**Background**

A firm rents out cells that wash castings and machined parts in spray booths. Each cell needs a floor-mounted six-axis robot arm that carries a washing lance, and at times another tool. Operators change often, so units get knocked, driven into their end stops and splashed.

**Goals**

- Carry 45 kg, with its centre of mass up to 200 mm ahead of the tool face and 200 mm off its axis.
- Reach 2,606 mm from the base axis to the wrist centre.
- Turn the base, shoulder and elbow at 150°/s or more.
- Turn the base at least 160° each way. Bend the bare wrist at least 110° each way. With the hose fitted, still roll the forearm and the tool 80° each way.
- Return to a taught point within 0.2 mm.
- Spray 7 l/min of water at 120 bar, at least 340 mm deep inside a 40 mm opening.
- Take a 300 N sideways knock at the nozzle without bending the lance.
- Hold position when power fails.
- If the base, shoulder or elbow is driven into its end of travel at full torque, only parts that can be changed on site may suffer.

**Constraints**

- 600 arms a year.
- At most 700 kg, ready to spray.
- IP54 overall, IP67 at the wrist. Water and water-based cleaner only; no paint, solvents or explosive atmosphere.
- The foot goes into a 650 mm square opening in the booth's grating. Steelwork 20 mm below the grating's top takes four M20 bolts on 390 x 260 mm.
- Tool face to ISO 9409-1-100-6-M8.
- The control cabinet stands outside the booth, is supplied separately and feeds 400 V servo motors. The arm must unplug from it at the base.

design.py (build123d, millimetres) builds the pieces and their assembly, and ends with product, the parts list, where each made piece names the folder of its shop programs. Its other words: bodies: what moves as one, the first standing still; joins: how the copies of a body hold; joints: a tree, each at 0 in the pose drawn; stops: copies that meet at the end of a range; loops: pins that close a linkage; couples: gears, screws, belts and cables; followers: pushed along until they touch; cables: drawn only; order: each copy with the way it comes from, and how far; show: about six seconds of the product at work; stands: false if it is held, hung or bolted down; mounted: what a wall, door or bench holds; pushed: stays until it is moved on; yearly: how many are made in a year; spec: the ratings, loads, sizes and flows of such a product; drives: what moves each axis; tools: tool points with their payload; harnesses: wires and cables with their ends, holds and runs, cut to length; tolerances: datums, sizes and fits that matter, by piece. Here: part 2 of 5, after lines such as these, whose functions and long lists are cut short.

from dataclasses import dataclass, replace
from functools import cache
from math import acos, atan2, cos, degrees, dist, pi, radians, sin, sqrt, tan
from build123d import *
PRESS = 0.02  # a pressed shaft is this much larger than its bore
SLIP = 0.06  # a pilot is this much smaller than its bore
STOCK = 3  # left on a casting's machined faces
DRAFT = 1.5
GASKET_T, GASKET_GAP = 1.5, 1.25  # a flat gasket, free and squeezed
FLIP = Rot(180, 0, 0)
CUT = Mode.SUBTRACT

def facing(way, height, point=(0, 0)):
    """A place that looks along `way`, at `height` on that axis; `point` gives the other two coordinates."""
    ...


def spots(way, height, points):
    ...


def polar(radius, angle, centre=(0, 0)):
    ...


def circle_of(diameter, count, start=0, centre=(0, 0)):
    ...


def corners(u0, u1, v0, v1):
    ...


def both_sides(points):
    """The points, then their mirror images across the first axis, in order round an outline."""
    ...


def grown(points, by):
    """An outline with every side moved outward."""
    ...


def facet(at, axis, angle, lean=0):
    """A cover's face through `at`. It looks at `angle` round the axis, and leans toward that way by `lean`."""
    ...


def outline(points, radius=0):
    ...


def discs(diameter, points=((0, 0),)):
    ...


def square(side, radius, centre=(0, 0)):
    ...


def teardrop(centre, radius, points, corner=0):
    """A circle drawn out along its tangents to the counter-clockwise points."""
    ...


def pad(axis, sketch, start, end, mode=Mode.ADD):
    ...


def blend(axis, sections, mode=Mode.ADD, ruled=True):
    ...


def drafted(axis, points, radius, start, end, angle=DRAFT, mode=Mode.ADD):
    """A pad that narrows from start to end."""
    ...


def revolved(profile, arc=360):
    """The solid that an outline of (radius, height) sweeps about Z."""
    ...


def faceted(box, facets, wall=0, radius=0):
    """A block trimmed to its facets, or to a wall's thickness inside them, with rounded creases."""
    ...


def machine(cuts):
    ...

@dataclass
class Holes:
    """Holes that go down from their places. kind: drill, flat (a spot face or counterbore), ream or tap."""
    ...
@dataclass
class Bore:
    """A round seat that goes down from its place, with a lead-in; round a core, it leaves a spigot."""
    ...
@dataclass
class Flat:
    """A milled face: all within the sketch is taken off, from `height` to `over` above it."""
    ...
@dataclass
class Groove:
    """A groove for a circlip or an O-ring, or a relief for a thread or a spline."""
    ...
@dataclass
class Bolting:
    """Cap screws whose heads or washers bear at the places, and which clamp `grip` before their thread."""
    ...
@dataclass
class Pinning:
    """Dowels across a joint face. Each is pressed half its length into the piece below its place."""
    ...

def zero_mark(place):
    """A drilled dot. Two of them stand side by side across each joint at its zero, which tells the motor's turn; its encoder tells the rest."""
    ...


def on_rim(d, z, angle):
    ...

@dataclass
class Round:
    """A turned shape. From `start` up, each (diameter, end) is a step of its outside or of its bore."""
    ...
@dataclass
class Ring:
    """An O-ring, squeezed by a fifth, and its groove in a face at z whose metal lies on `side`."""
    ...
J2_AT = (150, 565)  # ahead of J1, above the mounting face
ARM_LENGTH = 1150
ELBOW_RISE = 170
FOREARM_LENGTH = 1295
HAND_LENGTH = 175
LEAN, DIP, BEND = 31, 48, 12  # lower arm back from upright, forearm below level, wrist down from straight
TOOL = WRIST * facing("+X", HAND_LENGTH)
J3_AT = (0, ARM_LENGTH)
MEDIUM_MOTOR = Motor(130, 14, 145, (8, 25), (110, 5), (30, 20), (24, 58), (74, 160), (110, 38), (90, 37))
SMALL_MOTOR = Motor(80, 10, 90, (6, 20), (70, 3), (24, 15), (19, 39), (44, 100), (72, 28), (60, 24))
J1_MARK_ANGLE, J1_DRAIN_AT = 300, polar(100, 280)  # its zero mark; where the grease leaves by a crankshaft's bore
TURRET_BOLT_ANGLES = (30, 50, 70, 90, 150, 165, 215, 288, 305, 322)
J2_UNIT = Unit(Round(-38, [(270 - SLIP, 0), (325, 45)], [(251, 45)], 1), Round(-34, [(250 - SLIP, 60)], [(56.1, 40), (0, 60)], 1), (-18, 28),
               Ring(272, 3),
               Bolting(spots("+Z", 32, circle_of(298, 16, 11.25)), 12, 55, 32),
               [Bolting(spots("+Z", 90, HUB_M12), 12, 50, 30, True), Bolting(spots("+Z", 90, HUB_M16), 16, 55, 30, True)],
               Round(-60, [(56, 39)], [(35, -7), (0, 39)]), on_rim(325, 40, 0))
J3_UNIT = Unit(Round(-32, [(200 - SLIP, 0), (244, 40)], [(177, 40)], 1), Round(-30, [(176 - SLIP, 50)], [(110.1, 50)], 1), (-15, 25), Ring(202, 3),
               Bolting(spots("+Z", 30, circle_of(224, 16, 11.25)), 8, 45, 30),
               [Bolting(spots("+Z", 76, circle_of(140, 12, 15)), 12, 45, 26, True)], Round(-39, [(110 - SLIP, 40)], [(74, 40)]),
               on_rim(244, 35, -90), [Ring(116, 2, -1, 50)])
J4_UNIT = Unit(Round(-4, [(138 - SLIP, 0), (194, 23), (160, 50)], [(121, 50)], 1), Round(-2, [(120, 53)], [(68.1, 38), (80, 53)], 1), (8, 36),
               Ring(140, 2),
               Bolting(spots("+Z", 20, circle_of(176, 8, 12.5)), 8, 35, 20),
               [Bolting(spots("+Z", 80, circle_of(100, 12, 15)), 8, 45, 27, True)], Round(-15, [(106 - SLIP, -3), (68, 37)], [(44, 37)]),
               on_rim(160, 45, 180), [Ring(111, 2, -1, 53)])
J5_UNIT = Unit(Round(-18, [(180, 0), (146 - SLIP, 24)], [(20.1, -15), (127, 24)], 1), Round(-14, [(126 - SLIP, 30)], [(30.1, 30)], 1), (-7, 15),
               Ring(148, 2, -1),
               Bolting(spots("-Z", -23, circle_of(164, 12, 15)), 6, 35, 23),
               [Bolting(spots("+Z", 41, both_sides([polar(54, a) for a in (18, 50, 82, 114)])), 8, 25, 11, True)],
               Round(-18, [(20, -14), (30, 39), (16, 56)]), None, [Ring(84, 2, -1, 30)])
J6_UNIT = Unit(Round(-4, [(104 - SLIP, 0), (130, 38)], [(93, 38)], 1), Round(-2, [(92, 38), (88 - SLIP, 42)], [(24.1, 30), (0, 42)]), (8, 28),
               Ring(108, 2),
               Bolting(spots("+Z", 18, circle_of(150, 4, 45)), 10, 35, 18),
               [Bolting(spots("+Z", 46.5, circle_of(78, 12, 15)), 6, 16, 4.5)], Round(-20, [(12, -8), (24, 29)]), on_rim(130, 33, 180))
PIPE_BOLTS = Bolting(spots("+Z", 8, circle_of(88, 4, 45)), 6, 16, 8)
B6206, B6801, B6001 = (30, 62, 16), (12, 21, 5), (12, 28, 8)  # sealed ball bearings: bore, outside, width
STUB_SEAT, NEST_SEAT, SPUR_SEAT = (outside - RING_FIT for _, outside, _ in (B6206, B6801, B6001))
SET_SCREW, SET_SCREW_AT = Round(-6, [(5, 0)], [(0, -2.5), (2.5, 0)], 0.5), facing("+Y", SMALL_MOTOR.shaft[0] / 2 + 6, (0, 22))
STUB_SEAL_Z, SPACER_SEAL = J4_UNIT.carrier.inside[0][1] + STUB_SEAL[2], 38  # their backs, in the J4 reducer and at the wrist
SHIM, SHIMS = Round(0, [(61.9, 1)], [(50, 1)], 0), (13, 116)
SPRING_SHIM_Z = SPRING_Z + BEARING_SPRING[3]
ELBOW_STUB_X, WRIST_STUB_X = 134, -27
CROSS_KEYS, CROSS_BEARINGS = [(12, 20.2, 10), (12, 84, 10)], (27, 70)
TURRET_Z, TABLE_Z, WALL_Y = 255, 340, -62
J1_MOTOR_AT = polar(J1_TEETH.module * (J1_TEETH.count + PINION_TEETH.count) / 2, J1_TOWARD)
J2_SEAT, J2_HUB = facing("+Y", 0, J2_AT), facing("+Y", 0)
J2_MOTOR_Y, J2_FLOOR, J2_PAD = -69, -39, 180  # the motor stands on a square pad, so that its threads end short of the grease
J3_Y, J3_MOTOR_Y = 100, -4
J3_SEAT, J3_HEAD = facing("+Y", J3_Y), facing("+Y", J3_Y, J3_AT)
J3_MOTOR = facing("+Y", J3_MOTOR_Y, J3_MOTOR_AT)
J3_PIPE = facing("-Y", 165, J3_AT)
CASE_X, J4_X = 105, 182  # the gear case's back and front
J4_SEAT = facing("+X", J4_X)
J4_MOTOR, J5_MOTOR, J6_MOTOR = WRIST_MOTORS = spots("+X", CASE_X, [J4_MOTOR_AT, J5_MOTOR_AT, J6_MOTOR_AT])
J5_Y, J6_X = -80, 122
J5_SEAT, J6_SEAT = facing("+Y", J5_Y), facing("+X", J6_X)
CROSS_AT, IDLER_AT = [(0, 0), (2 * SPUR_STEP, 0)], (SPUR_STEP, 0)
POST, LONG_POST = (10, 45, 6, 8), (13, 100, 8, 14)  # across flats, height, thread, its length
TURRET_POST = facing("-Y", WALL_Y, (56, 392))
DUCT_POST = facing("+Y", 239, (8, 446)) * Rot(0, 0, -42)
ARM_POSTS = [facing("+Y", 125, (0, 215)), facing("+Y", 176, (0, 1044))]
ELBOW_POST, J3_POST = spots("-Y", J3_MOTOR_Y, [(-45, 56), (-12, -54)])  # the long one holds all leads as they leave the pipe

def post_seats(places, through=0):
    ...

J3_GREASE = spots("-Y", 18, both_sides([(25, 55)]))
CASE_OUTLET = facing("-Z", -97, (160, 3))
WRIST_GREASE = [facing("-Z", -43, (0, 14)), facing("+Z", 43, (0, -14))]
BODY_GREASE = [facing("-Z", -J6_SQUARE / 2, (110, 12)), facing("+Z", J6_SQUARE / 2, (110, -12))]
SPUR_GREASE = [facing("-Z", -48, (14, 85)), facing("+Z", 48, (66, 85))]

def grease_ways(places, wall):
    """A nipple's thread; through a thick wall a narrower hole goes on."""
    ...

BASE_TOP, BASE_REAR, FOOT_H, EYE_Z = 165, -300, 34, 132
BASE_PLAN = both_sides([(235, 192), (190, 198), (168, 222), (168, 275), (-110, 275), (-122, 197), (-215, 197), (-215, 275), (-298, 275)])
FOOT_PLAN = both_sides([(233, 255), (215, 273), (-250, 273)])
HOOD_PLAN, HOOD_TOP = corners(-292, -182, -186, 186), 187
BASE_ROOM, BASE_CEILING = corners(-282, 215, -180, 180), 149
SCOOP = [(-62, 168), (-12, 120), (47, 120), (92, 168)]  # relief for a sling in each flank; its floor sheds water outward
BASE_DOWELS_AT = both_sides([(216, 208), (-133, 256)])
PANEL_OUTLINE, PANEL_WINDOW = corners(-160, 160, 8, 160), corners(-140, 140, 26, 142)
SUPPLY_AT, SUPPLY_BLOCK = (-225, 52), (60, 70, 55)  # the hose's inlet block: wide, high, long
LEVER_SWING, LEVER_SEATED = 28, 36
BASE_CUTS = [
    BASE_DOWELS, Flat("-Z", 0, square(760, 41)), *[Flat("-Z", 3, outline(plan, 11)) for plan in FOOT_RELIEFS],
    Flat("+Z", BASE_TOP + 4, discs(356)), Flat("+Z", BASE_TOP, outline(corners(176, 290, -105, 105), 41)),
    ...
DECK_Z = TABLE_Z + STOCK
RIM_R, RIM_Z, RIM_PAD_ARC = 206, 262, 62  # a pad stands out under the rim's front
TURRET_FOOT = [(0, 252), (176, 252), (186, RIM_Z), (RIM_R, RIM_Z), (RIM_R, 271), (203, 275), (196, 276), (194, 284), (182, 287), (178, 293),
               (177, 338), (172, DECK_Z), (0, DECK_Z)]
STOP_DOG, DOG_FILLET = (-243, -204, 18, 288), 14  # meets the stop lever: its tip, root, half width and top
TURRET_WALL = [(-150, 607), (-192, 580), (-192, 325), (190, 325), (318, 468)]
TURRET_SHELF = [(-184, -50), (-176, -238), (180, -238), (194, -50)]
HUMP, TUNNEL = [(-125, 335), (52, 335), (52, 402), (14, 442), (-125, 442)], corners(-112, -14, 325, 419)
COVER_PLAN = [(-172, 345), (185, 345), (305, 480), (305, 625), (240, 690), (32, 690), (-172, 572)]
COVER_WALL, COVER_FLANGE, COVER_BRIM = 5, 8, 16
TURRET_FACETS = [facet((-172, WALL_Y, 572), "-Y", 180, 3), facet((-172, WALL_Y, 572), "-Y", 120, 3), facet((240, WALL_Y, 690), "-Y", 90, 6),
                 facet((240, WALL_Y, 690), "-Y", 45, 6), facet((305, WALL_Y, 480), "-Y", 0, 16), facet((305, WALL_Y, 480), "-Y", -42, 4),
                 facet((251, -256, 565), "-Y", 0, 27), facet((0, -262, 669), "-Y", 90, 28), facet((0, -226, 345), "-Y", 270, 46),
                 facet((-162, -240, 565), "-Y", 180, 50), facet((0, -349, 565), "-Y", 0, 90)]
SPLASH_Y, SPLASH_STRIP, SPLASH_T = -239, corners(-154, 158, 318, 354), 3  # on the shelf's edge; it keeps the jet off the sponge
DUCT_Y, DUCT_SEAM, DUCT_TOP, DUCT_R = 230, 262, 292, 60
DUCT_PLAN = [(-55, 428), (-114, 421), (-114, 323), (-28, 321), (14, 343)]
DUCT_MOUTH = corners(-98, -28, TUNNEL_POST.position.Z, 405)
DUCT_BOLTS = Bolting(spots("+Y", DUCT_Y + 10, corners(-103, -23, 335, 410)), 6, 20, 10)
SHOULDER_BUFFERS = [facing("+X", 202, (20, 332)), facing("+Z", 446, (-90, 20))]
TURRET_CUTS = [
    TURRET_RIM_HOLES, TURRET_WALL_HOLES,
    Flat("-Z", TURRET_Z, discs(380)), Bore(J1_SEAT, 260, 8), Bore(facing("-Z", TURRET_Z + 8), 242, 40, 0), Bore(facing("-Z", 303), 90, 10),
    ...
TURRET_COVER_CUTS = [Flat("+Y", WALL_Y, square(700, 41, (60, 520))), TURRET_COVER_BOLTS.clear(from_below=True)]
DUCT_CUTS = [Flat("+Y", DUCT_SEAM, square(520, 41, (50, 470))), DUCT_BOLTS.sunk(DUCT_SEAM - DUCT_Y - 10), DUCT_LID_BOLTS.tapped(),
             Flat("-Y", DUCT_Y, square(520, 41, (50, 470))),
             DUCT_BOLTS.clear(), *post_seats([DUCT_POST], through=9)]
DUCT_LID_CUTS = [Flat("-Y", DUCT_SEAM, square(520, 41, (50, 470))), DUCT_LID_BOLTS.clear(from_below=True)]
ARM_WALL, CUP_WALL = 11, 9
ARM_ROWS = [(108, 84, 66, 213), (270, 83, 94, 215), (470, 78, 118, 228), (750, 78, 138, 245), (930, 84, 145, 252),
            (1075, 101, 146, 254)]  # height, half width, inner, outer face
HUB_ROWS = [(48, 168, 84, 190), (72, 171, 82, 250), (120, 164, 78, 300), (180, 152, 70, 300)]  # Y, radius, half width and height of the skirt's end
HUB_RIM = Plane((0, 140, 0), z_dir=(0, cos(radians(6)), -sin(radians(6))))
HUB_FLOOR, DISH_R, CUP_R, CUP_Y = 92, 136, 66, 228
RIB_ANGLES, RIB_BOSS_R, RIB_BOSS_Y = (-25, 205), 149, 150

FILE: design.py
STOP_LUG = [(66, 191), (116, 245), (100, 268), (30, 268), (30, 200)]  # meets the buffer 2 degrees past J2's forward limit
REAR_LUG, LUG_Y = [(-83, 214), (-36, 214), (-36, 270), (-82, 270)], (-5, 112)  # meets the rear buffer 1.5 degrees past the rear limit
SKIRT_RELIEF = [(-100, 142), (-100, 250), (-200, 250), (-200, 84), (-152, 84)]  # passes the turret's hump with that buffer squeezed
# A ring is bonded into the cup's mouth with retaining compound, and the V-ring on it wipes the back of the cable duct
CUP_RING = Round(CUP_Y - 19, [(118 - SLIP, CUP_Y - 7), (100, CUP_Y)], [(88, CUP_Y)], 1)
V_RING = [(48.8, 0), (53, 0), (56, 4), (52, 5), (56, 8.7), (55.4, 9.3), (48.8, 6)]  # from the ring's shoulder; it is stretched on
# J3's stop: a steel pin on the gear case meets a pad on a lug at either edge of the arm, with the forearm still clear of the shoulder
# The drive's peak of 3600 N m is 22.4 kN on it: 430 MPa in the pin, and 96 under its shank, which slides into a boss and is kept by a set screw.
# A runaway bends the pin before the boss yields, and the pin is then changed.
STOP_PIN_AT, STOP_PIN_Y, STOP_PIN_BORE, STOP_PIN_BOSS = (130, 94), 102, 30, 52  # about the J3 axis; its boss's face, bore and diameter
STOP_PIN, STOP_PIN_GROOVE = Round(-50, [(STOP_PIN_BORE - 0.04, 0), (22, 38)], lead=1), Groove(28, -34, 7)
J3_STOP_ANGLE, ELBOW_BUFFER_SIZE, ELBOW_LUG = 42.5, (35, 35, 8, 12), (36, 35, 104, 170)  # pin from the arm's axis; lug: wide, long, from Y, to Y
ELBOW_BUFFERS = [Pos(0, 122, ARM_LENGTH) * Rot(0, -side * J3_STOP_ANGLE, 0)
                 * facing(way, -side * (STOP_PIN.outside[1][0] / 2 + ELBOW_BUFFER_SIZE[1]), (0, -dist(STOP_PIN_AT, (0, 0))))
                 for way, side in (("+X", 1), ("-X", -1))]
HEAD_R, HEAD_Y, HEAD_FLOOR = 118, (143, 258), 178
PIPE_BOSS_Y = 184  # a ring on the head's floor keeps the cable pipe's threads blind
HEAD_CHIN, HEAD_MOUTH = [(-84, 1008), (84, 1008)], [(-50, 1026), (50, 1026)]
HEAD_LID_CHIN = [(-78, 1014), (78, 1014)]
LID_T, SHOULDER_LID_Y, SHOULDER_LID = 3, 218, corners(-76, 76, 110, 264)
LID_GRIP, SHOULDER_MOUTH, HEAD_MOUTH_R = LID_T + GASKET_GAP, corners(-52, 52, 135, 240), 91
SHOULDER_LID_BOLTS = Bolting(spots("+Y", SHOULDER_LID_Y + LID_GRIP, corners(-64, 64, 122, 250)), 6, 16, LID_GRIP)
HEAD_LID_BOLTS = Bolting(spots("+Y", HEAD_Y[1] + LID_GRIP, [*[polar(101, a, J3_AT) for a in (-20, 25, 68, 112, 155, 200)], (-66, 1024), (66, 1024)]),
                         6, 16, LID_GRIP)
HEAD_PLUG, HEAD_PLUG_AT = Round(-2, [(24, 0), (18, LID_T), (20, LID_T + 2)]), (-65, ARM_LENGTH + 41)  # shuts the entry for a user's cable
BRACKET_X, BRACKET_Z, BRACKET_T = 116, (1030, 1120), 4
BRACKET_BOLTS = Bolting([facing(way, side * (BRACKET_X + BRACKET_T), (232, z)) for way, side in (("+X", 1), ("-X", -1)) for z in (1045, 1105)], 8, 16,
                        BRACKET_T)
STRUT_T, STRUT_W, STRUT_SLOPE = 4, 25, 36
STRUT_FOOT = polar(RIB_BOSS_R, RIB_ANGLES[0])
STRUT_FOOT_BOLT = Bolting([facing("+Y", RIB_BOSS_Y + STRUT_T, STRUT_FOOT)], 8, 16, STRUT_T)
JACKING_HOLES = [Holes(spots("+Y", HUB_FLOOR, [polar(88, -56), polar(88, 236)]), 8, 26, "tap"),  # press the arm off its pilots
                 Holes(spots("+Y", HEAD_FLOOR, circle_of(154, 2, 0, J3_AT)), 8, 22, "tap")]
ELBOW_BUFFER_THREADS = Holes(ELBOW_BUFFERS, ELBOW_BUFFER_SIZE[2], ELBOW_BUFFER_SIZE[3] + 3, "tap", False)
ARM_CUTS = [
    *JACKING_HOLES,
    Bore(facing("-Y", HUB_ROWS[0][0]), 250, 12), Bore(facing("-Y", HEAD_Y[0], J3_AT), 176, 7), Bore(facing("-Y", 150, J3_AT), 104, 15),
    PIPE_BOLTS.within(J3_PIPE).tapped(), *[bolts.within(J2_HUB).clear(from_below=True) for bolts in J2_UNIT.carrier_bolts],
    J3_UNIT.carrier_bolts[0].within(J3_HEAD).clear(from_below=True),
    Flat("+Y", HEAD_Y[1], outline(corners(-170, 170, 975, 1320), 41)), Flat("+Y", SHOULDER_LID_Y, outline(grown(SHOULDER_LID, 25), 41)),
    *[Flat("+Y", RIB_BOSS_Y, discs(36, [polar(RIB_BOSS_R, a)])) for a in RIB_ANGLES],
    *[Flat("+Y", 212, outline(corners(x, x + 26, 1012, 1138), 11), 46) for x in (BRACKET_X, -BRACKET_X - 26)],
    *[bolts.within(J2_HUB).sunk(4) for bolts in J2_UNIT.carrier_bolts], J3_UNIT.carrier_bolts[0].within(J3_HEAD).sunk(4),
    SHOULDER_LID_BOLTS.tapped(), HEAD_LID_BOLTS.tapped(), STRUT_FOOT_BOLT.tapped(), *post_seats(ARM_POSTS), BRACKET_BOLTS.tapped(),
    Bore(facing("+Y", CUP_Y), 118, CUP_Y - CUP_RING.start), ELBOW_BUFFER_THREADS,
    zero_mark(J2_HUB * on_rim(338, 54, 0)), zero_mark(J3_HEAD * on_rim(2 * HEAD_R, 55, -90))]

# ---------------------------------------------------------------- elbow housing, its covers and the gear case
ELBOW_Y, ELBOW_WALL, ELBOW_COVER_WALL, ELBOW_FLANGE = (-135, 92), 8, 4, 6
SEAM_ANGLE = 33
SEAM = Plane((-214, 0, 82), x_dir=(cos(radians(SEAM_ANGLE)), 0, sin(radians(SEAM_ANGLE))),
             z_dir=(-sin(radians(SEAM_ANGLE)), 0, cos(radians(SEAM_ANGLE))))
ELBOW_SIDE = [(-214, 300), (-214, -61), (-182, -93), (95, -93), (95, 300)]
ELBOW_SECTION = [(92, -100), (92, 94), (64, 122), (-90, 122), (-135, 75), (-135, -100)]  # about the forearm's axis
ELBOW_CHIN = [(60, -92), (98, -92), (150, -35), (150, 40), (125, 62), (60, 62)]
CHIN_X, CHIN_LID, CHIN_MOUTH = 151, corners(-133, 31, -33, 38), corners(-111, 9, -11, 16)  # a lid closes the core's opening
CHIN_LID_BOLTS = Bolting(spots("+X", CHIN_X + LID_GRIP, [(y, z) for y in (-124, -51, 22) for z in (-24, 29)]), 6, 12, LID_GRIP)
CHEEK = [(-204, 58), (-94, 110), (38, 110), (82, 79), (101, 79), (101, 257), (-204, 257)]  # the wall is thicker under the seam
CHEEK_Y, CHEEK_RIB = 98, [(-142, 92), (-168, 5), (-158, 2), (-131, 94)]
DRUM_R, DRUM_Y = 125, 18
FLANGE_ROOM = 4  # all round each wrist motor's flange and screws, in pockets that stay as cored
SEAM_PLAN = [(0, -135), (300, -135), (336, -112), (336, 78), (300, 100), (0, 100)]
TOP_BRIM, SIDE_BRIM = [(max(u, 44), v) for u, v in SEAM_PLAN], 15.5
SEAM_MOUTH = [(72, -116), (292, -116), (316, -102), (316, 68), (292, 81), (72, 81)]
TOP_FACETS = [Plane(SEAM.from_local_coords((0, 86, 0)), z_dir=SEAM.y_dir + SEAM.z_dir * tan(radians(DRAFT))),
              Plane(SEAM.from_local_coords((0, -121, 0)), z_dir=-SEAM.y_dir + SEAM.z_dir * tan(radians(DRAFT))),
              Plane(SEAM.from_local_coords((321, 0, 0)), z_dir=SEAM.x_dir + SEAM.z_dir * tan(radians(20))),
              facet((0, 0, 293), "+X", 90), facet((0, 86, 246), "+X", 43, -1), facet((0, -121, 240), "+X", 135, -1),
              facet((-160, 0, 120), "+Y", 182), facet((-165, 0, 236), "+Y", 137)]
TOP_BOX = (-260, 260, -200, 200, 60, 350)
TOP_COVER_BOLTS = Bolting([SEAM.location * Pos(u, v, ELBOW_FLANGE)
                           for u, v in [*[(u, v) for u in (62, 178, 290) for v in (93, -128)], (52, 70), (52, 3), (52, -65), (329, -14),
                                        (329, -80)]],
                          6, 16, ELBOW_FLANGE)
SIDE_PLAN = [(-198, -54), (-175, -77), (55, -77), (55, 85), (-60, 140), (-198, 60)]
SIDE_FACETS = [*[facet((a[0], ELBOW_Y[0], a[1]), "-Y", degrees(atan2(a[0] - b[0], b[1] - a[1])), lean)
                 for a, b, lean in zip(SIDE_PLAN, [*SIDE_PLAN[1:], SIDE_PLAN[0]], (2, 2, 8, 20, 12, 2))], facet((0, -256, 0), "-Y", 0, 90)]
SIDE_COVER_BOLTS = Bolting(spots("-Y", ELBOW_Y[0] - ELBOW_FLANGE, [*grown(SIDE_PLAN, 8), (-57, -85), (63, 4)]), 6, 16, ELBOW_FLANGE)
CASE_BOLTS = Bolting(spots("+X", CASE_X + 20, [(29, 107), (-30, 107), (-112, 55), (-123, -20), (-123, -86), polar(86, 260), polar(86, 296),
                                               polar(84, 345)]), 10, 40, 20, True)
CASE_PINS = Pinning(spots("+X", CASE_X, [(-80, 103), (70, -48)]), 8, 20)
TOP_COVER = Pos(SEAM.z_dir * GASKET_GAP)
ELBOW_CUTS = [
    Flat("+Y", J3_Y, discs(300)), Bore(J3_SEAT, 200, 64), Bore(facing("+Y", 36), 90, 10), Bore(facing("+Y", 26), 74, 9, 0),
    J3_UNIT.case_bolts.within(J3_SEAT).tapped(),
    Flat("-Y", ELBOW_Y[0], square(620, 41, (-30, 80))), Flat("-Y", J3_MOTOR_Y, outline(corners(-190, 35, -69, 69), 32)),
    Bore(J3_MOTOR * FLIP, MEDIUM_MOTOR.pilot[0], 6, 0), MEDIUM_MOTOR.bolts.within(J3_MOTOR).tapped(), SIDE_COVER_BOLTS.tapped(),
    post_seats([ELBOW_POST])[1], Holes([J3_POST], LONG_POST[2], LONG_POST[3] + 2.5, "tap", False),
    Flat("+X", CASE_X, outline(corners(-200, 160, 66, 350), 41)), CASE_BOLTS.within(Pos(0, 0, ELBOW_RISE)).tapped(),
    CASE_PINS.below().within(Pos(0, 0, ELBOW_RISE)), Flat("+X", CHIN_X, outline(grown(CHIN_LID, 75), 41)), CHIN_LID_BOLTS.tapped(),
    Flat(SEAM, 0, outline(corners(-90, 338, -215, 180), 41)), TOP_COVER_BOLTS.tapped(), *grease_ways(J3_GREASE, 18)]
TOP_COVER_CUTS = [Flat(Plane(SEAM.location * FLIP), 0, square(480, 41, (190, 20))), TOP_COVER_BOLTS.clear(from_below=True)]
SIDE_COVER_CUTS = [Flat("+Y", ELBOW_Y[0], square(460, 41, (-70, 30))), SIDE_COVER_BOLTS.clear(from_below=True)]
RAIL, TOP_RAIL_Z, TOP_RAIL_X = 30, 125, (-105, 665)  # profile 30, slot 8; above the forearm's axis
SLOT = (8, 2.2, 16.5, 9)  # mouth, lip, width, depth
TOP_RAIL_BOLTS = Bolting(spots("+Z", TOP_RAIL_Z + RAIL - SLOT[3], [(120, 0), (165, 0)]), 6, 35, RAIL - SLOT[3])
CASE_INLET = facing("+Y", 92, (140, 0))
STOP_PIN_SEAT = Pos(0, 0, -ELBOW_RISE) * facing("+Y", STOP_PIN_Y, STOP_PIN_AT)
STOP_PIN_SCREW = STOP_PIN_SEAT * facing("+X", STOP_PIN_GROOVE.d / 2 - SET_SCREW.start, (0, STOP_PIN_GROOVE.start + STOP_PIN_GROOVE.width / 2))
CASE_CUTS = [
    Flat("-X", CASE_X, square(380, 41)), *[Bore(place * FLIP, SMALL_MOTOR.pilot[0], 4, 0.5) for place in WRIST_MOTORS],
    *[Bore(place * Pos(0, 0, 4) * FLIP, d, depth, 0) for place, (d, depth) in zip(WRIST_MOTORS, ((54, 52), (56, 38), (56, 38)))],
    *[SMALL_MOTOR.bolts.within(place).tapped() for place in WRIST_MOTORS], CASE_BOLTS.clear(from_below=True), *CASE_PINS.slotted(),
    Flat("+X", J4_X, square(380, 41)), Bore(J4_SEAT, 138, 37.5), Bore(facing("+X", 144.5), 82, 22.5, 0), Bore(facing("+X", 122), 18, 3, 0),
    J4_UNIT.case_bolts.within(J4_SEAT).tapped(), CASE_BOLTS.sunk(J4_X - CASE_X - 20),
    Flat("+Z", TOP_RAIL_Z, square(170, 41, (143, 0)), 6), TOP_RAIL_BOLTS.tapped(),
    Holes([CASE_INLET * Pos(0, 0, 9)], 22, 9, "flat", False), Bore(STOP_PIN_SEAT, STOP_PIN_BORE, -STOP_PIN.start),
    Holes([STOP_PIN_SCREW * Pos(0, 0, 6)], 5, 12, "tap"),
    *grease_ways([CASE_INLET], 52), *grease_ways([CASE_OUTLET], 29)]

# ---------------------------------------------------------------- forearm
COLLAR = Round(STUB_SEAL_Z + 1, [(80 - SLIP, 53), (164, 115)],
               [(B6206[1], ELBOW_STUB_X - J4_X + SPRING_SHIM_Z + SHIM.end), (54, 110), (76, 115)], 1)
TUBE_X = (J4_X + COLLAR.end, 1145)
TUBE_OUTSIDE = [(41, 290), (41, 294), (82, 294), (82, 313), (70, 314), (66, 320), (65, 345), (60, 1018), (56, 1023), (47, 1092), (46, 1112),
                (51, 1120), (34, 1121), (34, 1154)]
TUBE_INSIDE = [(28, 280), (28, 318), (56, 345), (52, 995), (38, 1092), (25, 1115), (25, 1165)]
TUBE_PADS, TUBE_PAD_Z = (555, 900), 68
NECK_R, BARREL_R = 41, 43
NECK_HALF, NECK_CORNER, NECK_FLANGE_T = 61, 42, 16  # the flanges stand out so far that a straight driver passes the forearm
NECK_FLANGE = both_sides([(NECK_HALF, NECK_CORNER), (NECK_CORNER, NECK_HALF), (-NECK_CORNER, NECK_HALF), (-NECK_HALF, NECK_CORNER)])
NECK_X = TUBE_X[1] - FOREARM_LENGTH
TUBE_BOLTS = Bolting(spots("+Z", COLLAR.end + 14, circle_of(149, 12)), 8, 30, 14, True)
NECK_BOLTS = Bolting(spots("-X", NECK_X - 23, [*circle_of(130, 4, 37), *circle_of(130, 4, 53)]), 8, 40, 23, True)
COLLAR_PIN, TUBE_PIN = Pinning([facing("+Z", J4_UNIT.carrier.end, (50, 0))]), Pinning([facing("+Z", COLLAR.end, polar(74, 15))])
NECK_PIN = Pinning([facing("+X", NECK_X, (0, -43))])
COLLAR_RING, NECK_RING, NECK_FACE = Ring(124, 2, -1, COLLAR.end), Ring(68, 2), facing("+X", NECK_X)
COLLAR_CUTS = [COLLAR_RING.groove(), J4_UNIT.carrier_bolts[0].sunk(35), J4_UNIT.carrier_bolts[0].clear(), TUBE_BOLTS.tapped(),
               TUBE_PIN.below(), *COLLAR_PIN.slotted(), zero_mark(on_rim(164, 58, 180))]
TUBE_FLANGE_FACE = Bore(J4_SEAT * facing("+Z", COLLAR.end + TUBE_BOLTS.grip + 10), 170, 10, 0, core=133)
NECK_SCREW_FACE = Bore(facing("-X", TUBE_X[1] - NECK_BOLTS.grip - 10), 160, 10, 0, core=110)
FOREARM_CUTS = [
    Flat("-X", TUBE_X[0] - 4, discs(170)), Bore(facing("-X", TUBE_X[0] - 4), 180, 4, core=76 - SLIP),
    TUBE_BOLTS.within(J4_SEAT).clear(from_below=True), TUBE_PIN.above().within(J4_SEAT),
    Flat("+X", TUBE_X[1] + 6, discs(160)), Bore(facing("+X", TUBE_X[1] + 6), 170, 6, core=62 - SLIP),
    NECK_BOLTS.within(Pos(FOREARM_LENGTH, 0, 0)).clear(from_below=True), NECK_PIN.below().within(Pos(FOREARM_LENGTH, 0, 0)),
    *[Flat("+Z", TUBE_PAD_Z, square(130, 41, (x, 0))) for x in TUBE_PADS],
    Holes(spots("+Z", TUBE_PAD_Z, both_sides([(x, 22) for x in TUBE_PADS])), 6, 9, "tap", False)]

# ---------------------------------------------------------------- wrist
NECK_Y, SPUR_CASE_Y, SPUR_FLOOR, WRIST_LID_T = (-53, 66), (68, 96), 78, 4
SPUR_CASE_PLAN = both_sides([(135, 10), (111, 48), (-23, 48), (-47, 10)])
WRIST_LID_BOLTS = Bolting(spots("+Y", SPUR_CASE_Y[1] + GASKET_GAP + WRIST_LID_T,
                                [(-38, 0), (126, 0), *both_sides([(x, 39) for x in (-17, 44, 105)])]), 6, 16, WRIST_LID_T + GASKET_GAP)
SPUR_POCKET = corners(-26, 114, -26, 26)
# The gear case's rear boss runs in a bearing in the neck, which puts it on the J5 axis and carries that side of the hand
B6808, SUPPORT_Y, SPUR_CASE_BOSSES = (40, 52, 7), 50, (40, 40 - SLIP)
BODY_WEB_X, BODY_FILLET = 100, 22  # the back of the wrist body's front plate, and its blend into the side plate
WEAR_SLEEVE = Round(58, [(40.5, SPUR_CASE_Y[0])], [(39.92, SPUR_CASE_Y[0])], 0)  # the wrist seal's lip runs on it
BODY_RING, BODY_FACE = Ring(44, 2, -1), facing("+Y", SPUR_CASE_Y[0], CROSS_AT[1])
SPUR_CASE_BOLTS = Bolting(spots("+Y", SPUR_CASE_Y[0] + 18, both_sides([(114, 25), (88, 35)])), 6, 30, 18)
NECK_CUTS = [
    Flat("-Y", NECK_Y[0], discs(200)), Bore(facing("-Y", NECK_Y[0]), 126, 3), Bore(facing("-Y", -50), 62, 34, 0),
    J5_UNIT.carrier_bolts[0].within(J5_SEAT).clear(from_below=True),
    Flat("+Y", NECK_Y[1], discs(170)), Bore(facing("+Y", NECK_Y[1]), 55, 7),
    Bore(facing("+Y", NECK_Y[1] - 7), B6808[1] - PRESS, NECK_Y[1] - 7 - SUPPORT_Y, 0.5), Bore(facing("+Y", SUPPORT_Y), 48, 31, 0),
    J5_UNIT.carrier_bolts[0].within(J5_SEAT).sunk(3),
    Flat("-X", NECK_X, square(210, 41)), Bore(facing("-X", NECK_X), 62, 110), Bore(facing("-X", -40), 58, 5, 0),
    NECK_BOLTS.tapped(through=NECK_FLANGE_T), NECK_PIN.above(), zero_mark(facing("+Z", 72, (0, -48))),
    *grease_ways(WRIST_GREASE, 14), NECK_RING.groove(NECK_FACE)]
BODY_CUTS = [
    Flat("-Y", J5_Y, square(340, 41)), Bore(J5_SEAT * FLIP, 146, 27), J5_UNIT.case_bolts.within(J5_SEAT).tapped(),
    Flat("+Y", SPUR_CASE_Y[0], square(230, 41, CROSS_AT[1])), Bore(BODY_FACE, 40, 60), BODY_RING.groove(BODY_FACE), SPUR_CASE_BOLTS.tapped(),
    Flat("+X", J6_X, square(260, 41)), Bore(J6_SEAT, 104, 5), Bore(facing("+X", J6_X - 5), 42, 24, 0), J6_UNIT.case_bolts.within(J6_SEAT).tapped(),
    *grease_ways(BODY_GREASE, 52), zero_mark(facing("+Z", 90, (0, -63)))]
SPUR_CASE_CUTS = [
    Flat("+Y", SPUR_CASE_Y[1], square(290, 41, IDLER_AT)), Flat("+Y", SPUR_FLOOR, outline(SPUR_POCKET, 25), 18),
    *[Bore(place, SPUR_SEAT, 8, 0.5) for place in spots("+Y", SPUR_FLOOR, CROSS_AT)], Holes(spots("+Y", CROSS_BEARINGS[1], CROSS_AT), 24, 45),
    Holes([facing("+Y", SPUR_FLOOR, IDLER_AT)], 16, 13, "ream"), SPUR_CASE_BOLTS.sunk(10), SPUR_CASE_BOLTS.clear(), WRIST_LID_BOLTS.tapped(),
    Flat("-Y", CROSS_BEARINGS[0], square(290, 41, IDLER_AT)),
    *[Bore(place, 128, SPUR_CASE_Y[0] - CROSS_BEARINGS[0], core=d) for place, d in zip(spots("-Y", CROSS_BEARINGS[0], CROSS_AT), SPUR_CASE_BOSSES)],
    *[Bore(place, SPUR_SEAT, 8, 0.5) for place in spots("-Y", CROSS_BEARINGS[0], CROSS_AT)], *grease_ways(SPUR_GREASE, 23)]
J5_CAP = Round(-32, [(120, -29), (146, -23), (180, -18)], [(0, -24), (126, -18)], 1.5)
J5_CAP_HOLES = replace(J5_UNIT.case_bolts.clear(), depth=5)
J5_CAP_RING = Ring(140, 2, -1, J5_CAP.end)  # closes J5's grease chamber, inside the screws
# Tool face: ISO 9409-1-100-6-M8
FLANGE = Round(-14, [(125, 0)], [(88, -11), (40, -6), (63, 0)])
FLANGE_ON_J6 = Pos(0, 0, J6_X - HAND_LENGTH)
ADAPTER = Round(-5, [(63 - SLIP, 0), (124, 10)])
ADAPTER_BOLTS = Bolting(spots("+Z", ADAPTER.end, circle_of(100, 6, 30)), 8, 20, ADAPTER.end)
TOOL_DOWEL, DOWEL = facing("+Z", 0, (50, 0)), Round(0, [(8, 18)])
FLANGE_PIN = Pinning([facing("+Z", J6_UNIT.carrier.end, (-38, 0))])
FLANGE_CUTS = [J6_UNIT.carrier_bolts[0].within(FLANGE_ON_J6).sunk(6.5), J6_UNIT.carrier_bolts[0].within(FLANGE_ON_J6).clear(),
               ADAPTER_BOLTS.tapped(through=14), Holes([TOOL_DOWEL], 8, 14, "ream"), *FLANGE_PIN.within(FLANGE_ON_J6).slotted(through=11),
               zero_mark(on_rim(125, -9, 180))]

# ---------------------------------------------------------------- lance
WEDGE, WEDGE_LENGTH, WEDGE_ANGLE = 60, 31, 90 - DIP - BEND  # the wedge hangs the lance plumb
WEDGE_FACE = Pos(0, 0, ADAPTER.end + WEDGE_LENGTH) * Rot(WEDGE_ANGLE, 0, 0)
WEDGE_BOLTS = Bolting(spots("-Z", 2, [(-20, 4), (20, 4), (0, 20)]), 6, 20, ADAPTER.end - 2)
LANCE_PLATE_T, LANCE_OFFSET = 10, 100
LANCE_PLATE_BOLTS = Bolting(spots("+Z", LANCE_PLATE_T, [(-19, 22), (19, 22), (0, -6)]), 6, 20, LANCE_PLATE_T)
WEDGE_PINS_AT = [(-20, -16), (20, -16)]
WEDGE_PINS, LANCE_PINS = Pinning(spots("+Z", ADAPTER.end, WEDGE_PINS_AT)), Pinning(spots("-Z", 0, [(-20, 8), (20, 8)]))
LANCE = TOOL * WEDGE_FACE * Pos(0, LANCE_OFFSET, LANCE_PLATE_T)
LANCE_THREAD, STUD = (20, 1.5), 24
SEALING_RING = Round(0, [(24, 1.5)], [(20.3, 1.5)], 0)  # DIN 7603 A


def ports(shape):
    """A thread for a stud in each end."""
    return Holes([facing("-Z", shape.start), facing("+Z", shape.end)], LANCE_THREAD[0], STUD + 2, "tap", False, LANCE_THREAD[1])


def spanner_flats(across, start):
    return [Flat(way, side * across / 2, outline(corners(-24, 24, start, start + 16), 7)) for way, side in (("+X", 1), ("-X", -1))]


LANCE_HEAD = Round(0, [(76, 86)], [(12, 86)], 1, cone=(34, 16))
LANCE_HEAD_BOLTS = Bolting(spots("-Z", -LANCE_PLATE_T, circle_of(56, 4, 45)), 6, 20, LANCE_PLATE_T)
LANCE_HEAD_CUTS = [LANCE_HEAD_BOLTS.tapped(), ports(LANCE_HEAD)]
LANCE_PLATE_CUTS = [LANCE_PLATE_BOLTS.clear(), LANCE_HEAD_BOLTS.clear(from_below=True).within(Pos(0, LANCE_OFFSET, LANCE_PLATE_T)),
                    LANCE_PINS.below(through=LANCE_PLATE_T)]
LANCE_NECK_Z, LANCE_NECK_LENGTH = LANCE_HEAD.end + SEALING_RING.end, 73
LANCE_NECK = Round(-STUD, [(20, 0), (28, LANCE_NECK_LENGTH), (20, LANCE_NECK_LENGTH + STUD)], [(12, LANCE_NECK_LENGTH + STUD)], 1)
LANCE_TUBE_Z = LANCE_NECK_Z + LANCE_NECK_LENGTH + SEALING_RING.end
LANCE_TUBE = Round(0, [(34, 300)], [(18, 300)], 1)
LANCE_TUBE_CUTS = [ports(LANCE_TUBE), *spanner_flats(30, 34)]
NOZZLE = LANCE * Pos(0, 0, LANCE_TUBE_Z + LANCE_TUBE.end + SEALING_RING.end)
NECK_FLATS, STEM_FLATS = spanner_flats(24, 28), spanner_flats(22, 20)
THREAD_RELIEFS = [Groove(17.8, z, 3.5) for z in (-3.5, LANCE_NECK_LENGTH)]
# A swivel fitting on each end of the hose: the stem is screwed in, and the tail with its crimped ferrule turns in it on balls
HOSE_STEM = Round(-STUD, [(20, 0), (26, 60)], [(12, 38), (16.1, 60)], 1)
HOSE_TAIL, SWIVEL_BALLS = Round(38, [(16, 68), (10.5, 98)], [(8, 98)], 0), 50
HOSE_FERRULE = Round(60.5, [(31, 110)], [(16, 68), (16.5, 98), (28, 110)], 0.5)  # its mouth takes the end of the hose's guard
VALVE = Round(-STUD, [(20, 0), (34, 10), (50, 62), (34, 90)], [(12, 90 - STUD - 2), (20, 90)], 1)  # switches the spray
VALVE_SOCKET = facing("-X", -37, (0, 36))
ADAPTER_CUTS = [WEDGE_BOLTS.sunk(7), WEDGE_BOLTS.clear(), ADAPTER_BOLTS.clear(from_below=True), Holes([TOOL_DOWEL * FLIP], 8, ADAPTER.end, "ream"),
                Holes(spots("-Z", ADAPTER.start, WEDGE_PINS_AT), WEDGE_PINS.d, ADAPTER.end - ADAPTER.start, "ream")]
WEDGE_CUTS = [WEDGE_BOLTS.tapped(), LANCE_PLATE_BOLTS.within(WEDGE_FACE).tapped(), *WEDGE_PINS.slotted(), *LANCE_PINS.within(WEDGE_FACE).slotted()]

# ---------------------------------------------------------------- hose rails on the lower arm
RAIL_X, RAIL_Y, RAIL_Z = 38, 317, (130, 1090)  # RAIL_Y: the cross rails, and the long rail's outer half
RAIL_CORE, RAIL_HOLLOW = 6.8, corners(-12.5, 12.5, -4.5, 4.5)
UPPER_RAIL_X, UPPER_RAIL_Z = (-165, 178), RAIL_Z[1] + RAIL / 2
LOWER_RAIL_X, LOWER_RAIL_Z = (-393, RAIL_X - RAIL / 2), 190
LONG_RAIL = facing("+Z", RAIL_Z[0], (RAIL_X, RAIL_Y - RAIL / 2))
UPPER_RAIL = facing("+X", UPPER_RAIL_X[0], (RAIL_Y, UPPER_RAIL_Z))
LOWER_RAIL = facing("+X", LOWER_RAIL_X[0], (RAIL_Y, LOWER_RAIL_Z))
TOP_RAIL = facing("+X", TOP_RAIL_X[0], (0, TOP_RAIL_Z + RAIL / 2))
RAIL_WEB = RAIL - SLOT[3]
UPPER_RAIL_BOLT = Bolting([facing("+Z", RAIL_Z[1] + RAIL_WEB, (RAIL_X, RAIL_Y))], 8, 40, RAIL_WEB)
LOWER_RAIL_BOLT = Bolting([facing("+X", LOWER_RAIL_X[1] + RAIL_WEB, (RAIL_Y, LOWER_RAIL_Z))], 8, 40, RAIL_WEB)
LONG_RAIL_CUTS = [cut.within(LONG_RAIL.inverse()) for cut in (UPPER_RAIL_BOLT.tapped(), LOWER_RAIL_BOLT.sunk(SLOT[3]), LOWER_RAIL_BOLT.clear())]
UPPER_RAIL_CUTS = [cut.within(UPPER_RAIL.inverse()) for cut in (UPPER_RAIL_BOLT.sunk(SLOT[3]), UPPER_RAIL_BOLT.clear())]
LOWER_RAIL_CUTS = [LOWER_RAIL_BOLT.tapped().within(LOWER_RAIL.inverse())]
TOP_RAIL_CUTS = [cut.within(TOP_RAIL.inverse()) for cut in (TOP_RAIL_BOLTS.sunk(SLOT[3]), TOP_RAIL_BOLTS.clear())]
BRACKET_Y, BRACKET_FOOT = (216, RAIL_Y - RAIL / 2), 31

BRACKETS = [Pos(BRACKET_X, 0, sum(BRACKET_Z) / 2), Pos(-BRACKET_X, 0, sum(BRACKET_Z) / 2) * Rot(0, 180, 0)]
BRACKET_RAIL_BOLTS = Bolting(spots("-Y", BRACKET_Y[1] - BRACKET_T, [(side * (BRACKET_X + 22), UPPER_RAIL_Z) for side in (1, -1)]), 6, 12, BRACKET_T)
STRUT_HEAD, STRUT_END, STRUT_TAB = (RAIL_X, 160), 15, 25
STRUT_RISE = RAIL_Y - 1.5 * RAIL - STRUT_T - RIB_BOSS_Y
STRUT_SPAN = dist(STRUT_FOOT, STRUT_HEAD)
STRUT_HEEL = STRUT_SPAN - STRUT_TAB - STRUT_RISE / tan(radians(STRUT_SLOPE))
STRUT = Plane((STRUT_FOOT[0], RIB_BOSS_Y, STRUT_FOOT[1]), x_dir=(STRUT_HEAD[0] - STRUT_FOOT[0], 0, STRUT_HEAD[1] - STRUT_FOOT[1]),
              z_dir=(0, 1, 0)).location
STRUT_RAIL_BOLT = Bolting([facing("-Y", RIB_BOSS_Y + STRUT_RISE, STRUT_HEAD) * Rot(0, 0, 90)], 6, 12, STRUT_T)
BEND_R = 6
GUSSET, GUSSET_LEG = Pos(LOWER_RAIL_X[1], RAIL_Y, LOWER_RAIL_Z + RAIL / 2) * Rot(0, 0, 180), 36
GUSSET_BOLTS = Bolting([facing("+Z", 4, (22, 0)), facing("+X", 4, (0, 22)) * Rot(0, 0, 90)], 6, 12, 4)
HOSE_D, CLAMP_RISE = 28, 26
FLOOR_LOOP_AT, FLOOR_LOOP_R = (-530, -640), 200  # the hose's spare length behind the base
ARM_CLAMPS = [facing("+Z", LOWER_RAIL_Z + RAIL / 2, (-258, RAIL_Y)),
              *[facing("+Y", RAIL_Y + RAIL / 2, (RAIL_X, z)) * Rot(0, 0, -90) for z in (610, 1072)]]
TOP_CLAMPS = spots("+Z", TOP_RAIL_Z + RAIL, [(-65, 0), (292, 0), (650, 0)])
SLOT_NUT_THREAD = Holes([facing("+Z", -SLOT[1])], 6, 5.8, "tap")
CLAMP_BOLT = Bolting([facing("+Z", 4)], 6, 12, 4)


# ================================================================ castings
# Each has a skin (the outside as cast), a room (what the core leaves), and its machining.


def rounded_pad(axis, sketch, start, end, radius, ends=(0, -1)):
    """A pad with the edges of its end faces rounded."""
    with BuildPart() as solid:
        pad(axis, sketch, start, end)
        faces = solid.faces().sort_by(getattr(Axis, axis))
        fillet([edge for k in ends for edge in faces[k].edges()], radius)
    return solid.part


def casting(skin, room, cuts=()):
    with BuildPart() as piece:
        add(skin)
        if room:
            add(room, mode=CUT)
        machine(cuts)
    return piece.part


@cache
def base_skin():
    with BuildPart() as base:
        drafted("Z", BASE_PLAN, 12, -STOCK, BASE_TOP)
        fillet(base.faces().sort_by(Axis.Z)[-1].edges(), 6)
        for side in (1, -1):
            for x0, x1 in ((101, 200), (-330, -190)):  # ledges for the lifting eyes
                drafted("Z", corners(x0, x1, *sorted((side * 203, side * 320))), 14, BASE_TOP + 1, EYE_Z, 6, CUT)
            blend("Y", [(side * 280, outline(SCOOP)), (side * 200, outline([(x, z + 8) for x, z in SCOOP])),
                        (side * 176, outline([(x, z + 47) for x, z in SCOOP]))], CUT)
        drafted("Z", FOOT_PLAN, 8, -STOCK, FOOT_H)
        drafted("Z", HOOD_PLAN, 12, BASE_TOP - 8, HOOD_TOP, 8)
        fillet(base.faces().sort_by(Axis.Z)[-1].edges(), 5)
        blend("Z", [(BASE_TOP, discs(284)), (BASE_TOP + 4 + STOCK, discs(280))])
        drafted("Z", corners(179, 224, -66, 66), 6, BASE_TOP, BASE_TOP + STOCK, 5)
        pad("X", outline(corners(-166, 166, 4, 163), 6), BASE_REAR, BASE_REAR + 12)
        pad("X", Pos(SUPPLY_AT) * outline(corners(-33, 33, -38, 38), 6), BASE_REAR, BASE_REAR + 12)
        drafted("Z", corners(J1_DRAIN_AT[0] - 13, J1_DRAIN_AT[0] + 13, -198.5, -170), 4, 120, 160)  # boss for J1's grease outlet
    return base.part


@cache
def base_room():
    with BuildPart() as room:
        drafted("Z", BASE_ROOM, 25, -STOCK, BASE_CEILING)
        fillet(room.faces().sort_by(Axis.Z)[-1].edges(), 8)
        blend("Z", [(114, discs(296)), (BASE_CEILING + 1, discs(310))], CUT)  # boss under the reducer
        for x in (-100, 88):  # cross ribs
            pad("X", outline([(-200, 60), (-150, 60), (-110, 118), (110, 118), (150, 60), (200, 60), (200, 160), (-200, 160)]), x, x + 12, CUT)
        pad("Z", outline(corners(186, 230, -66, 66), 8), 130, BASE_TOP, CUT)
        pad("Y", outline(corners(J1_DRAIN_AT[0] - 11, J1_DRAIN_AT[0] + 11, 135, 160), 6), -190, -140, CUT)  # rib round the grease outlet
        for y0, y1 in ((196, 259), (-259, -196)):
            drafted("Z", corners(-94, 104, y0, y1), 14, -STOCK, 102, 2)
        for at in BASE_DOWELS_AT:  # sunk round the dowels, so that a burr can't lift a foot
            blend("Z", [(-STOCK, discs(24, [at])), (8, discs(22, [at]))])
        add(revolved([(0, 110), (41, 110), (31, 124), (31, 153), (49, 153), (49, 180), (0, 180)]))
        pad("X", outline(PANEL_WINDOW, 8), BASE_REAR - 1, BASE_REAR + 40)
    return room.part


def make_base():
    return casting(base_skin(), base_room(), BASE_CUTS)


def cover_brim(by):
    """The turret cover's plan, grown on every side and run on below its open bottom."""
    return outline(grown([(-172, 300), (145, 300), *COVER_PLAN[2:]], by), 12)


def stop_dog():
    tip, root, half, top = STOP_DOG
    bottom, foot = TURRET_Z + 1, half + DOG_FILLET + 2
    with BuildPart() as dog:
        pad("Z", outline(both_sides([(tip, half), (root, half), (root, foot), (-170, foot)])), bottom, top)
        fillet([e for e in dog.edges().filter_by(Axis.Z).group_by(Axis.X)[1] if abs(e.center().Y) < half + 1], DOG_FILLET)
        for side in (1, -1):  # the lower edges are bevelled to lie flat on the seated lever
            bevel = [(side * (half + rise * tan(radians(LEVER_SEATED))), bottom + 6 + rise) for rise in (-7, 1)]
            pad("X", outline([*bevel, (side * (half + 1), bottom - 1)]), tip, root - DOG_FILLET - 1, CUT)
    return dog.part


@cache
def turret_skin():
    with BuildPart() as land:  # raised seats for the cover, the J2 motor and a tie post
        pad("Y", cover_brim(COVER_BRIM), WALL_Y - STOCK, -38)
        pad("Y", cover_brim(-6), WALL_Y - STOCK, -38, CUT)
        split(bisect_by=Plane.XY.offset(DECK_Z - 5))
        pad("Y", square(J2_PAD, 20, J2_AT), J2_MOTOR_Y - STOCK, -50)
        pad(Plane(TURRET_POST), discs(22), -10, STOCK)
    with BuildPart() as turret:
        add(revolved(TURRET_FOOT))
        add(Rot(0, 0, -RIM_PAD_ARC / 2) * revolved(corners(170, RIM_R - 1, TURRET_Z + 1, RIM_Z + 2), RIM_PAD_ARC))
        pad("Z", discs(110, [polar(132, a) for a in TURRET_BOLT_ANGLES]), 280, DECK_Z)  # the drum swells round each screw
        add(rounded_pad("Y", teardrop(J2_AT, 176, TURRET_WALL, 14), WALL_Y + 5, -30, 6, ends=(-1,)))
        add(J2_SEAT * revolved([(0, -40), (173, -40), (172, -12), (170, -6), (166, -4), (166, STOCK), (0, STOCK)]))
        add(rounded_pad("Y", outline([(30, 330), (172, 330), (268, 450), (30, 480)], 10), -40, -8, 6, ends=(-1,)))  # buttress under the J2 boss
        add(rounded_pad("Z", outline(TURRET_SHELF, 14), DECK_Z - 16, DECK_Z, 6, ends=(0,)))
        pad("Z", outline(corners(-158, 162, SPLASH_Y, SPLASH_Y + 20), 4), 317, DECK_Z)  # rib for the splash strip
        blend("Z", [(280, square(80, 30, J1_MOTOR_AT)), (312, square(136, 20, J1_MOTOR_AT)), (330, square(138, 20, J1_MOTOR_AT))])
        add(rounded_pad("Y", outline(HUMP, 12), -40, 62, 8, ends=(-1,)))
        pad("Y", outline(TUNNEL, 8), 40, DUCT_Y + STOCK)
        add([place * Round(-length, [(64, 0)], lead=3).solid() for place, length in zip(SHOULDER_BUFFERS, (60, 14))])
        add(stop_dog())
        add(land.part)
    return turret.part


@cache
def turret_room():
    with BuildPart() as room:
        add(revolved([(0, 250), (118, 250), (118, 300), (34, 300), (34, 350), (0, 350)]))
        add(J2_SEAT * revolved([(0, -80), (54, -80), (54, J2_FLOOR + STOCK), (132, J2_FLOOR + STOCK), (132, 5), (0, 5)]))
        pad("Y", outline([(-113, DECK_Z), (41, DECK_Z), (41, 397), (9, 431), (-113, 431)], 4), -70, 51)
        add(SHOULDER_BUFFERS[1] * revolved([(0, -31), (12, -31), (26, -13), (0, -13)]), mode=CUT)
        pad("Y", outline(DUCT_MOUTH, 18), 30, DUCT_Y + 5)
        pad("Z", discs(64, [J1_MOTOR_AT]), 265, DECK_Z + 2)
        pad("Z", outline(corners(20, 200, J2_MOTOR_Y - 2, WALL_Y - STOCK)), TABLE_Z, DECK_Z + 2)  # no cutter reaches the shelf under the J2 pad
    return room.part


def make_turret():
    return casting(turret_skin(), turret_room(), TURRET_CUTS)


@cache
def turret_cover_skin():
    with BuildPart() as cover:
        add(faceted((-300, 400, -400, WALL_Y, 250, 800), TURRET_FACETS, 0, 9))
        blend("Y", [(WALL_Y + STOCK, cover_brim(COVER_BRIM)), (WALL_Y - COVER_FLANGE, cover_brim(COVER_BRIM - 0.5))])
        split(bisect_by=facet((0, WALL_Y, DECK_Z + 2.5), "-Y", 270), keep=Keep.BOTTOM)
    return cover.part


def turret_cover_room():
    return faceted((-300, 400, -400, WALL_Y + STOCK + 1, 250, 800), TURRET_FACETS, COVER_WALL, 4)


def make_turret_cover():
    return casting(turret_cover_skin(), turret_cover_room(), TURRET_COVER_CUTS)


def duct_plan(inset):
    ends = [polar(DUCT_R, 139, J2_AT), *DUCT_PLAN, polar(DUCT_R, -45, J2_AT)]
    return teardrop(J2_AT, DUCT_R - inset, grown(ends, -inset)[1:-1], 8)


@cache
def duct_skin():
    with BuildPart() as duct:
        blend("Y", [(DUCT_Y - STOCK, duct_plan(1)), (DUCT_SEAM + STOCK, duct_plan(0))])
    return duct.part


def duct_room():
    with BuildPart() as room:
        blend("Y", [(DUCT_Y + 6, duct_plan(14)), (DUCT_SEAM + STOCK + 1, duct_plan(12))])
        add([place * Round(-10, [(18, 30)]).solid() for place in DUCT_BOLTS.places], mode=CUT)
        add(DUCT_POST * revolved([(0, -5), (12, -5), (11, 2), (0, 2)]), mode=CUT)
        blend("Y", [(DUCT_Y - STOCK, discs(86, [J2_AT])), (DUCT_Y + 7, discs(90, [J2_AT]))])
        drafted("Y", DUCT_MOUTH, 18, DUCT_Y + 7, DUCT_Y - STOCK, 3)
    return room.part


def make_cable_duct():
    return casting(duct_skin(), duct_room(), DUCT_CUTS)


def duct_lid_crown(wall, start):
    with BuildPart() as crown:
        blend("Y", [(start, duct_plan(11 + wall)), (DUCT_TOP - wall, duct_plan(13 + wall))])
        fillet(crown.faces().sort_by(Axis.Y)[-1].edges(), 7 - wall)
        for bevel in (facet((135, DUCT_TOP, 0), "+Y", 0, 78), facet((-55, DUCT_TOP, 0), "+Y", 180, 74)):
            split(bisect_by=bevel.offset(-wall), keep=Keep.BOTTOM)
    return crown.part


@cache
def duct_lid_skin():
    with BuildPart() as lid:
        blend("Y", [(DUCT_SEAM - STOCK, duct_plan(0)), (DUCT_SEAM + 6, duct_plan(0.4))])
        add(duct_lid_crown(0, DUCT_SEAM))
    return lid.part


def duct_lid_room():
    return duct_lid_crown(4, DUCT_SEAM - STOCK)


def make_duct_lid():
    return casting(duct_lid_skin(), duct_lid_room(), DUCT_LID_CUTS)


def arm_beam(wall):
    sections = [(z + wall * (k == 0), outline(corners(wall - half, half - wall, inner + wall, outer - wall), 20 - wall))
                for k, (z, half, inner, outer) in enumerate(ARM_ROWS)]
    blend("Z", sections, ruled=False)


@cache
def arm_skin():
    with BuildPart() as arm:
        blend("Y", [(y, teardrop((0, 0), r, [(half, z), (-half, z)], 12)) for y, r, half, z in HUB_ROWS], ruled=False)
        split(bisect_by=HUB_RIM, keep=Keep.BOTTOM)
        add(J2_HUB * revolved([(0, HUB_FLOOR), (DISH_R - 8, HUB_FLOOR), (DISH_R - 2, HUB_FLOOR + 3), (DISH_R, HUB_FLOOR + 9), (DISH_R + 9, 190),
                               (0, 190)]), mode=CUT)
        pad("Y", outline(SKIRT_RELIEF, 20), 40, 65, CUT)
        arm_beam(0)
        add(J2_HUB * Round(HUB_FLOOR - 5, [(2 * CUP_R, CUP_Y)], lead=2).solid())  # the harness enters here, on the axis
        pad("Z", outline(corners(-44, 44, HUB_FLOOR - 12, 204), 12), 30, 115)
        for angle in RIB_ANGLES:
            rib = Plane(J2_HUB * Rot(0, 0, -angle) * Rot(90, 0, 0))
            pad(rib, outline([(60, 85), (RIB_BOSS_R, 85), (RIB_BOSS_R, 141), (60, 168)]), -6, 6)
            pad("Y", discs(26, [polar(RIB_BOSS_R, angle)]), 85, RIB_BOSS_Y + STOCK)
        for y in (168, 190):  # stiffening beads on the beam's foot
            add(rounded_pad("X", outline(corners(y - 5, y + 5, 116, 255), 4.5), -89, 89, 3))
        pad("Y", outline(grown(SHOULDER_LID, 1), 10), 196, SHOULDER_LID_Y + STOCK)
        for lug in (STOP_LUG, REAR_LUG):
            pad("Y", outline(lug, 6), *LUG_Y)
        wide, long, *span = ELBOW_LUG
        for seat in ELBOW_BUFFERS:
            plan = [(seat * Pos(0, across, back)).position for across, back in corners(-wide / 2, wide / 2, -long, 0)]
            pad("Y", outline([(p.X, p.Z) for p in plan], 3), *span)
        add(rounded_pad("Y", teardrop(J3_AT, HEAD_R, HEAD_CHIN, 20), HEAD_Y[0], HEAD_Y[1] + STOCK, 9))
        pad("X", outline(corners(BRACKET_Y[0], 248, *BRACKET_Z), 6), -BRACKET_X - STOCK, BRACKET_X + STOCK)
    return arm.part


@cache
def arm_room():
    with BuildPart() as room:
        arm_beam(ARM_WALL)
        pad("Y", outline(corners(-90, 90, 100, 264)), 198, 230, CUT)  # frame under the shoulder lid
        pad("Y", outline(SHOULDER_MOUTH, 14), 180, 230)
        add(J2_HUB * Round(HUB_FLOOR, [(2 * (CUP_R - CUP_WALL), CUP_Y + 10)], lead=6).solid())
        pad("Z", outline(corners(-35, 35, HUB_FLOOR + 4, 195), 12), 20, 135)
        pad("Y", outline(corners(-110, 110, 1008, 1090)), 238, 270, CUT)  # frame under the head lid
        pad("Y", outline(corners(-110, 110, 1050, 1090)), 140, HEAD_FLOOR, CUT)
        pad("Y", teardrop(J3_AT, HEAD_MOUTH_R, HEAD_MOUTH, 12), HEAD_FLOOR, 270)
        blend("Y", [(HEAD_FLOOR - 1, discs(110, [J3_AT])), (PIPE_BOSS_Y, discs(104, [J3_AT]))], CUT)
        add(J3_HEAD * revolved([(0, 40), (49, 40), (49, 62), (31, 62), (31, 78), (37, 85), (0, 85)]))
        pad("Y", discs(244), 40, 57)
        pad("Y", discs(170, [J3_AT]), 140, 147)
        for holes in JACKING_HOLES:
            add([place * Round(-holes.depth - 12, [(16, -holes.depth)], lead=1).solid() for place in holes.places])
        for post in ARM_POSTS:
            add(post * revolved([(0, -45), (15, -45), (11, 1.5), (0, 1.5)]), mode=CUT)
    return room.part


def make_lower_arm():
    return casting(arm_skin(), arm_room(), ARM_CUTS)


def elbow_section(inset=0, stock=0):
    return outline([(y - stock * (y == ELBOW_Y[0]), z + ELBOW_RISE if z > 0 else -120) for y, z in grown(ELBOW_SECTION, -inset)], 10)
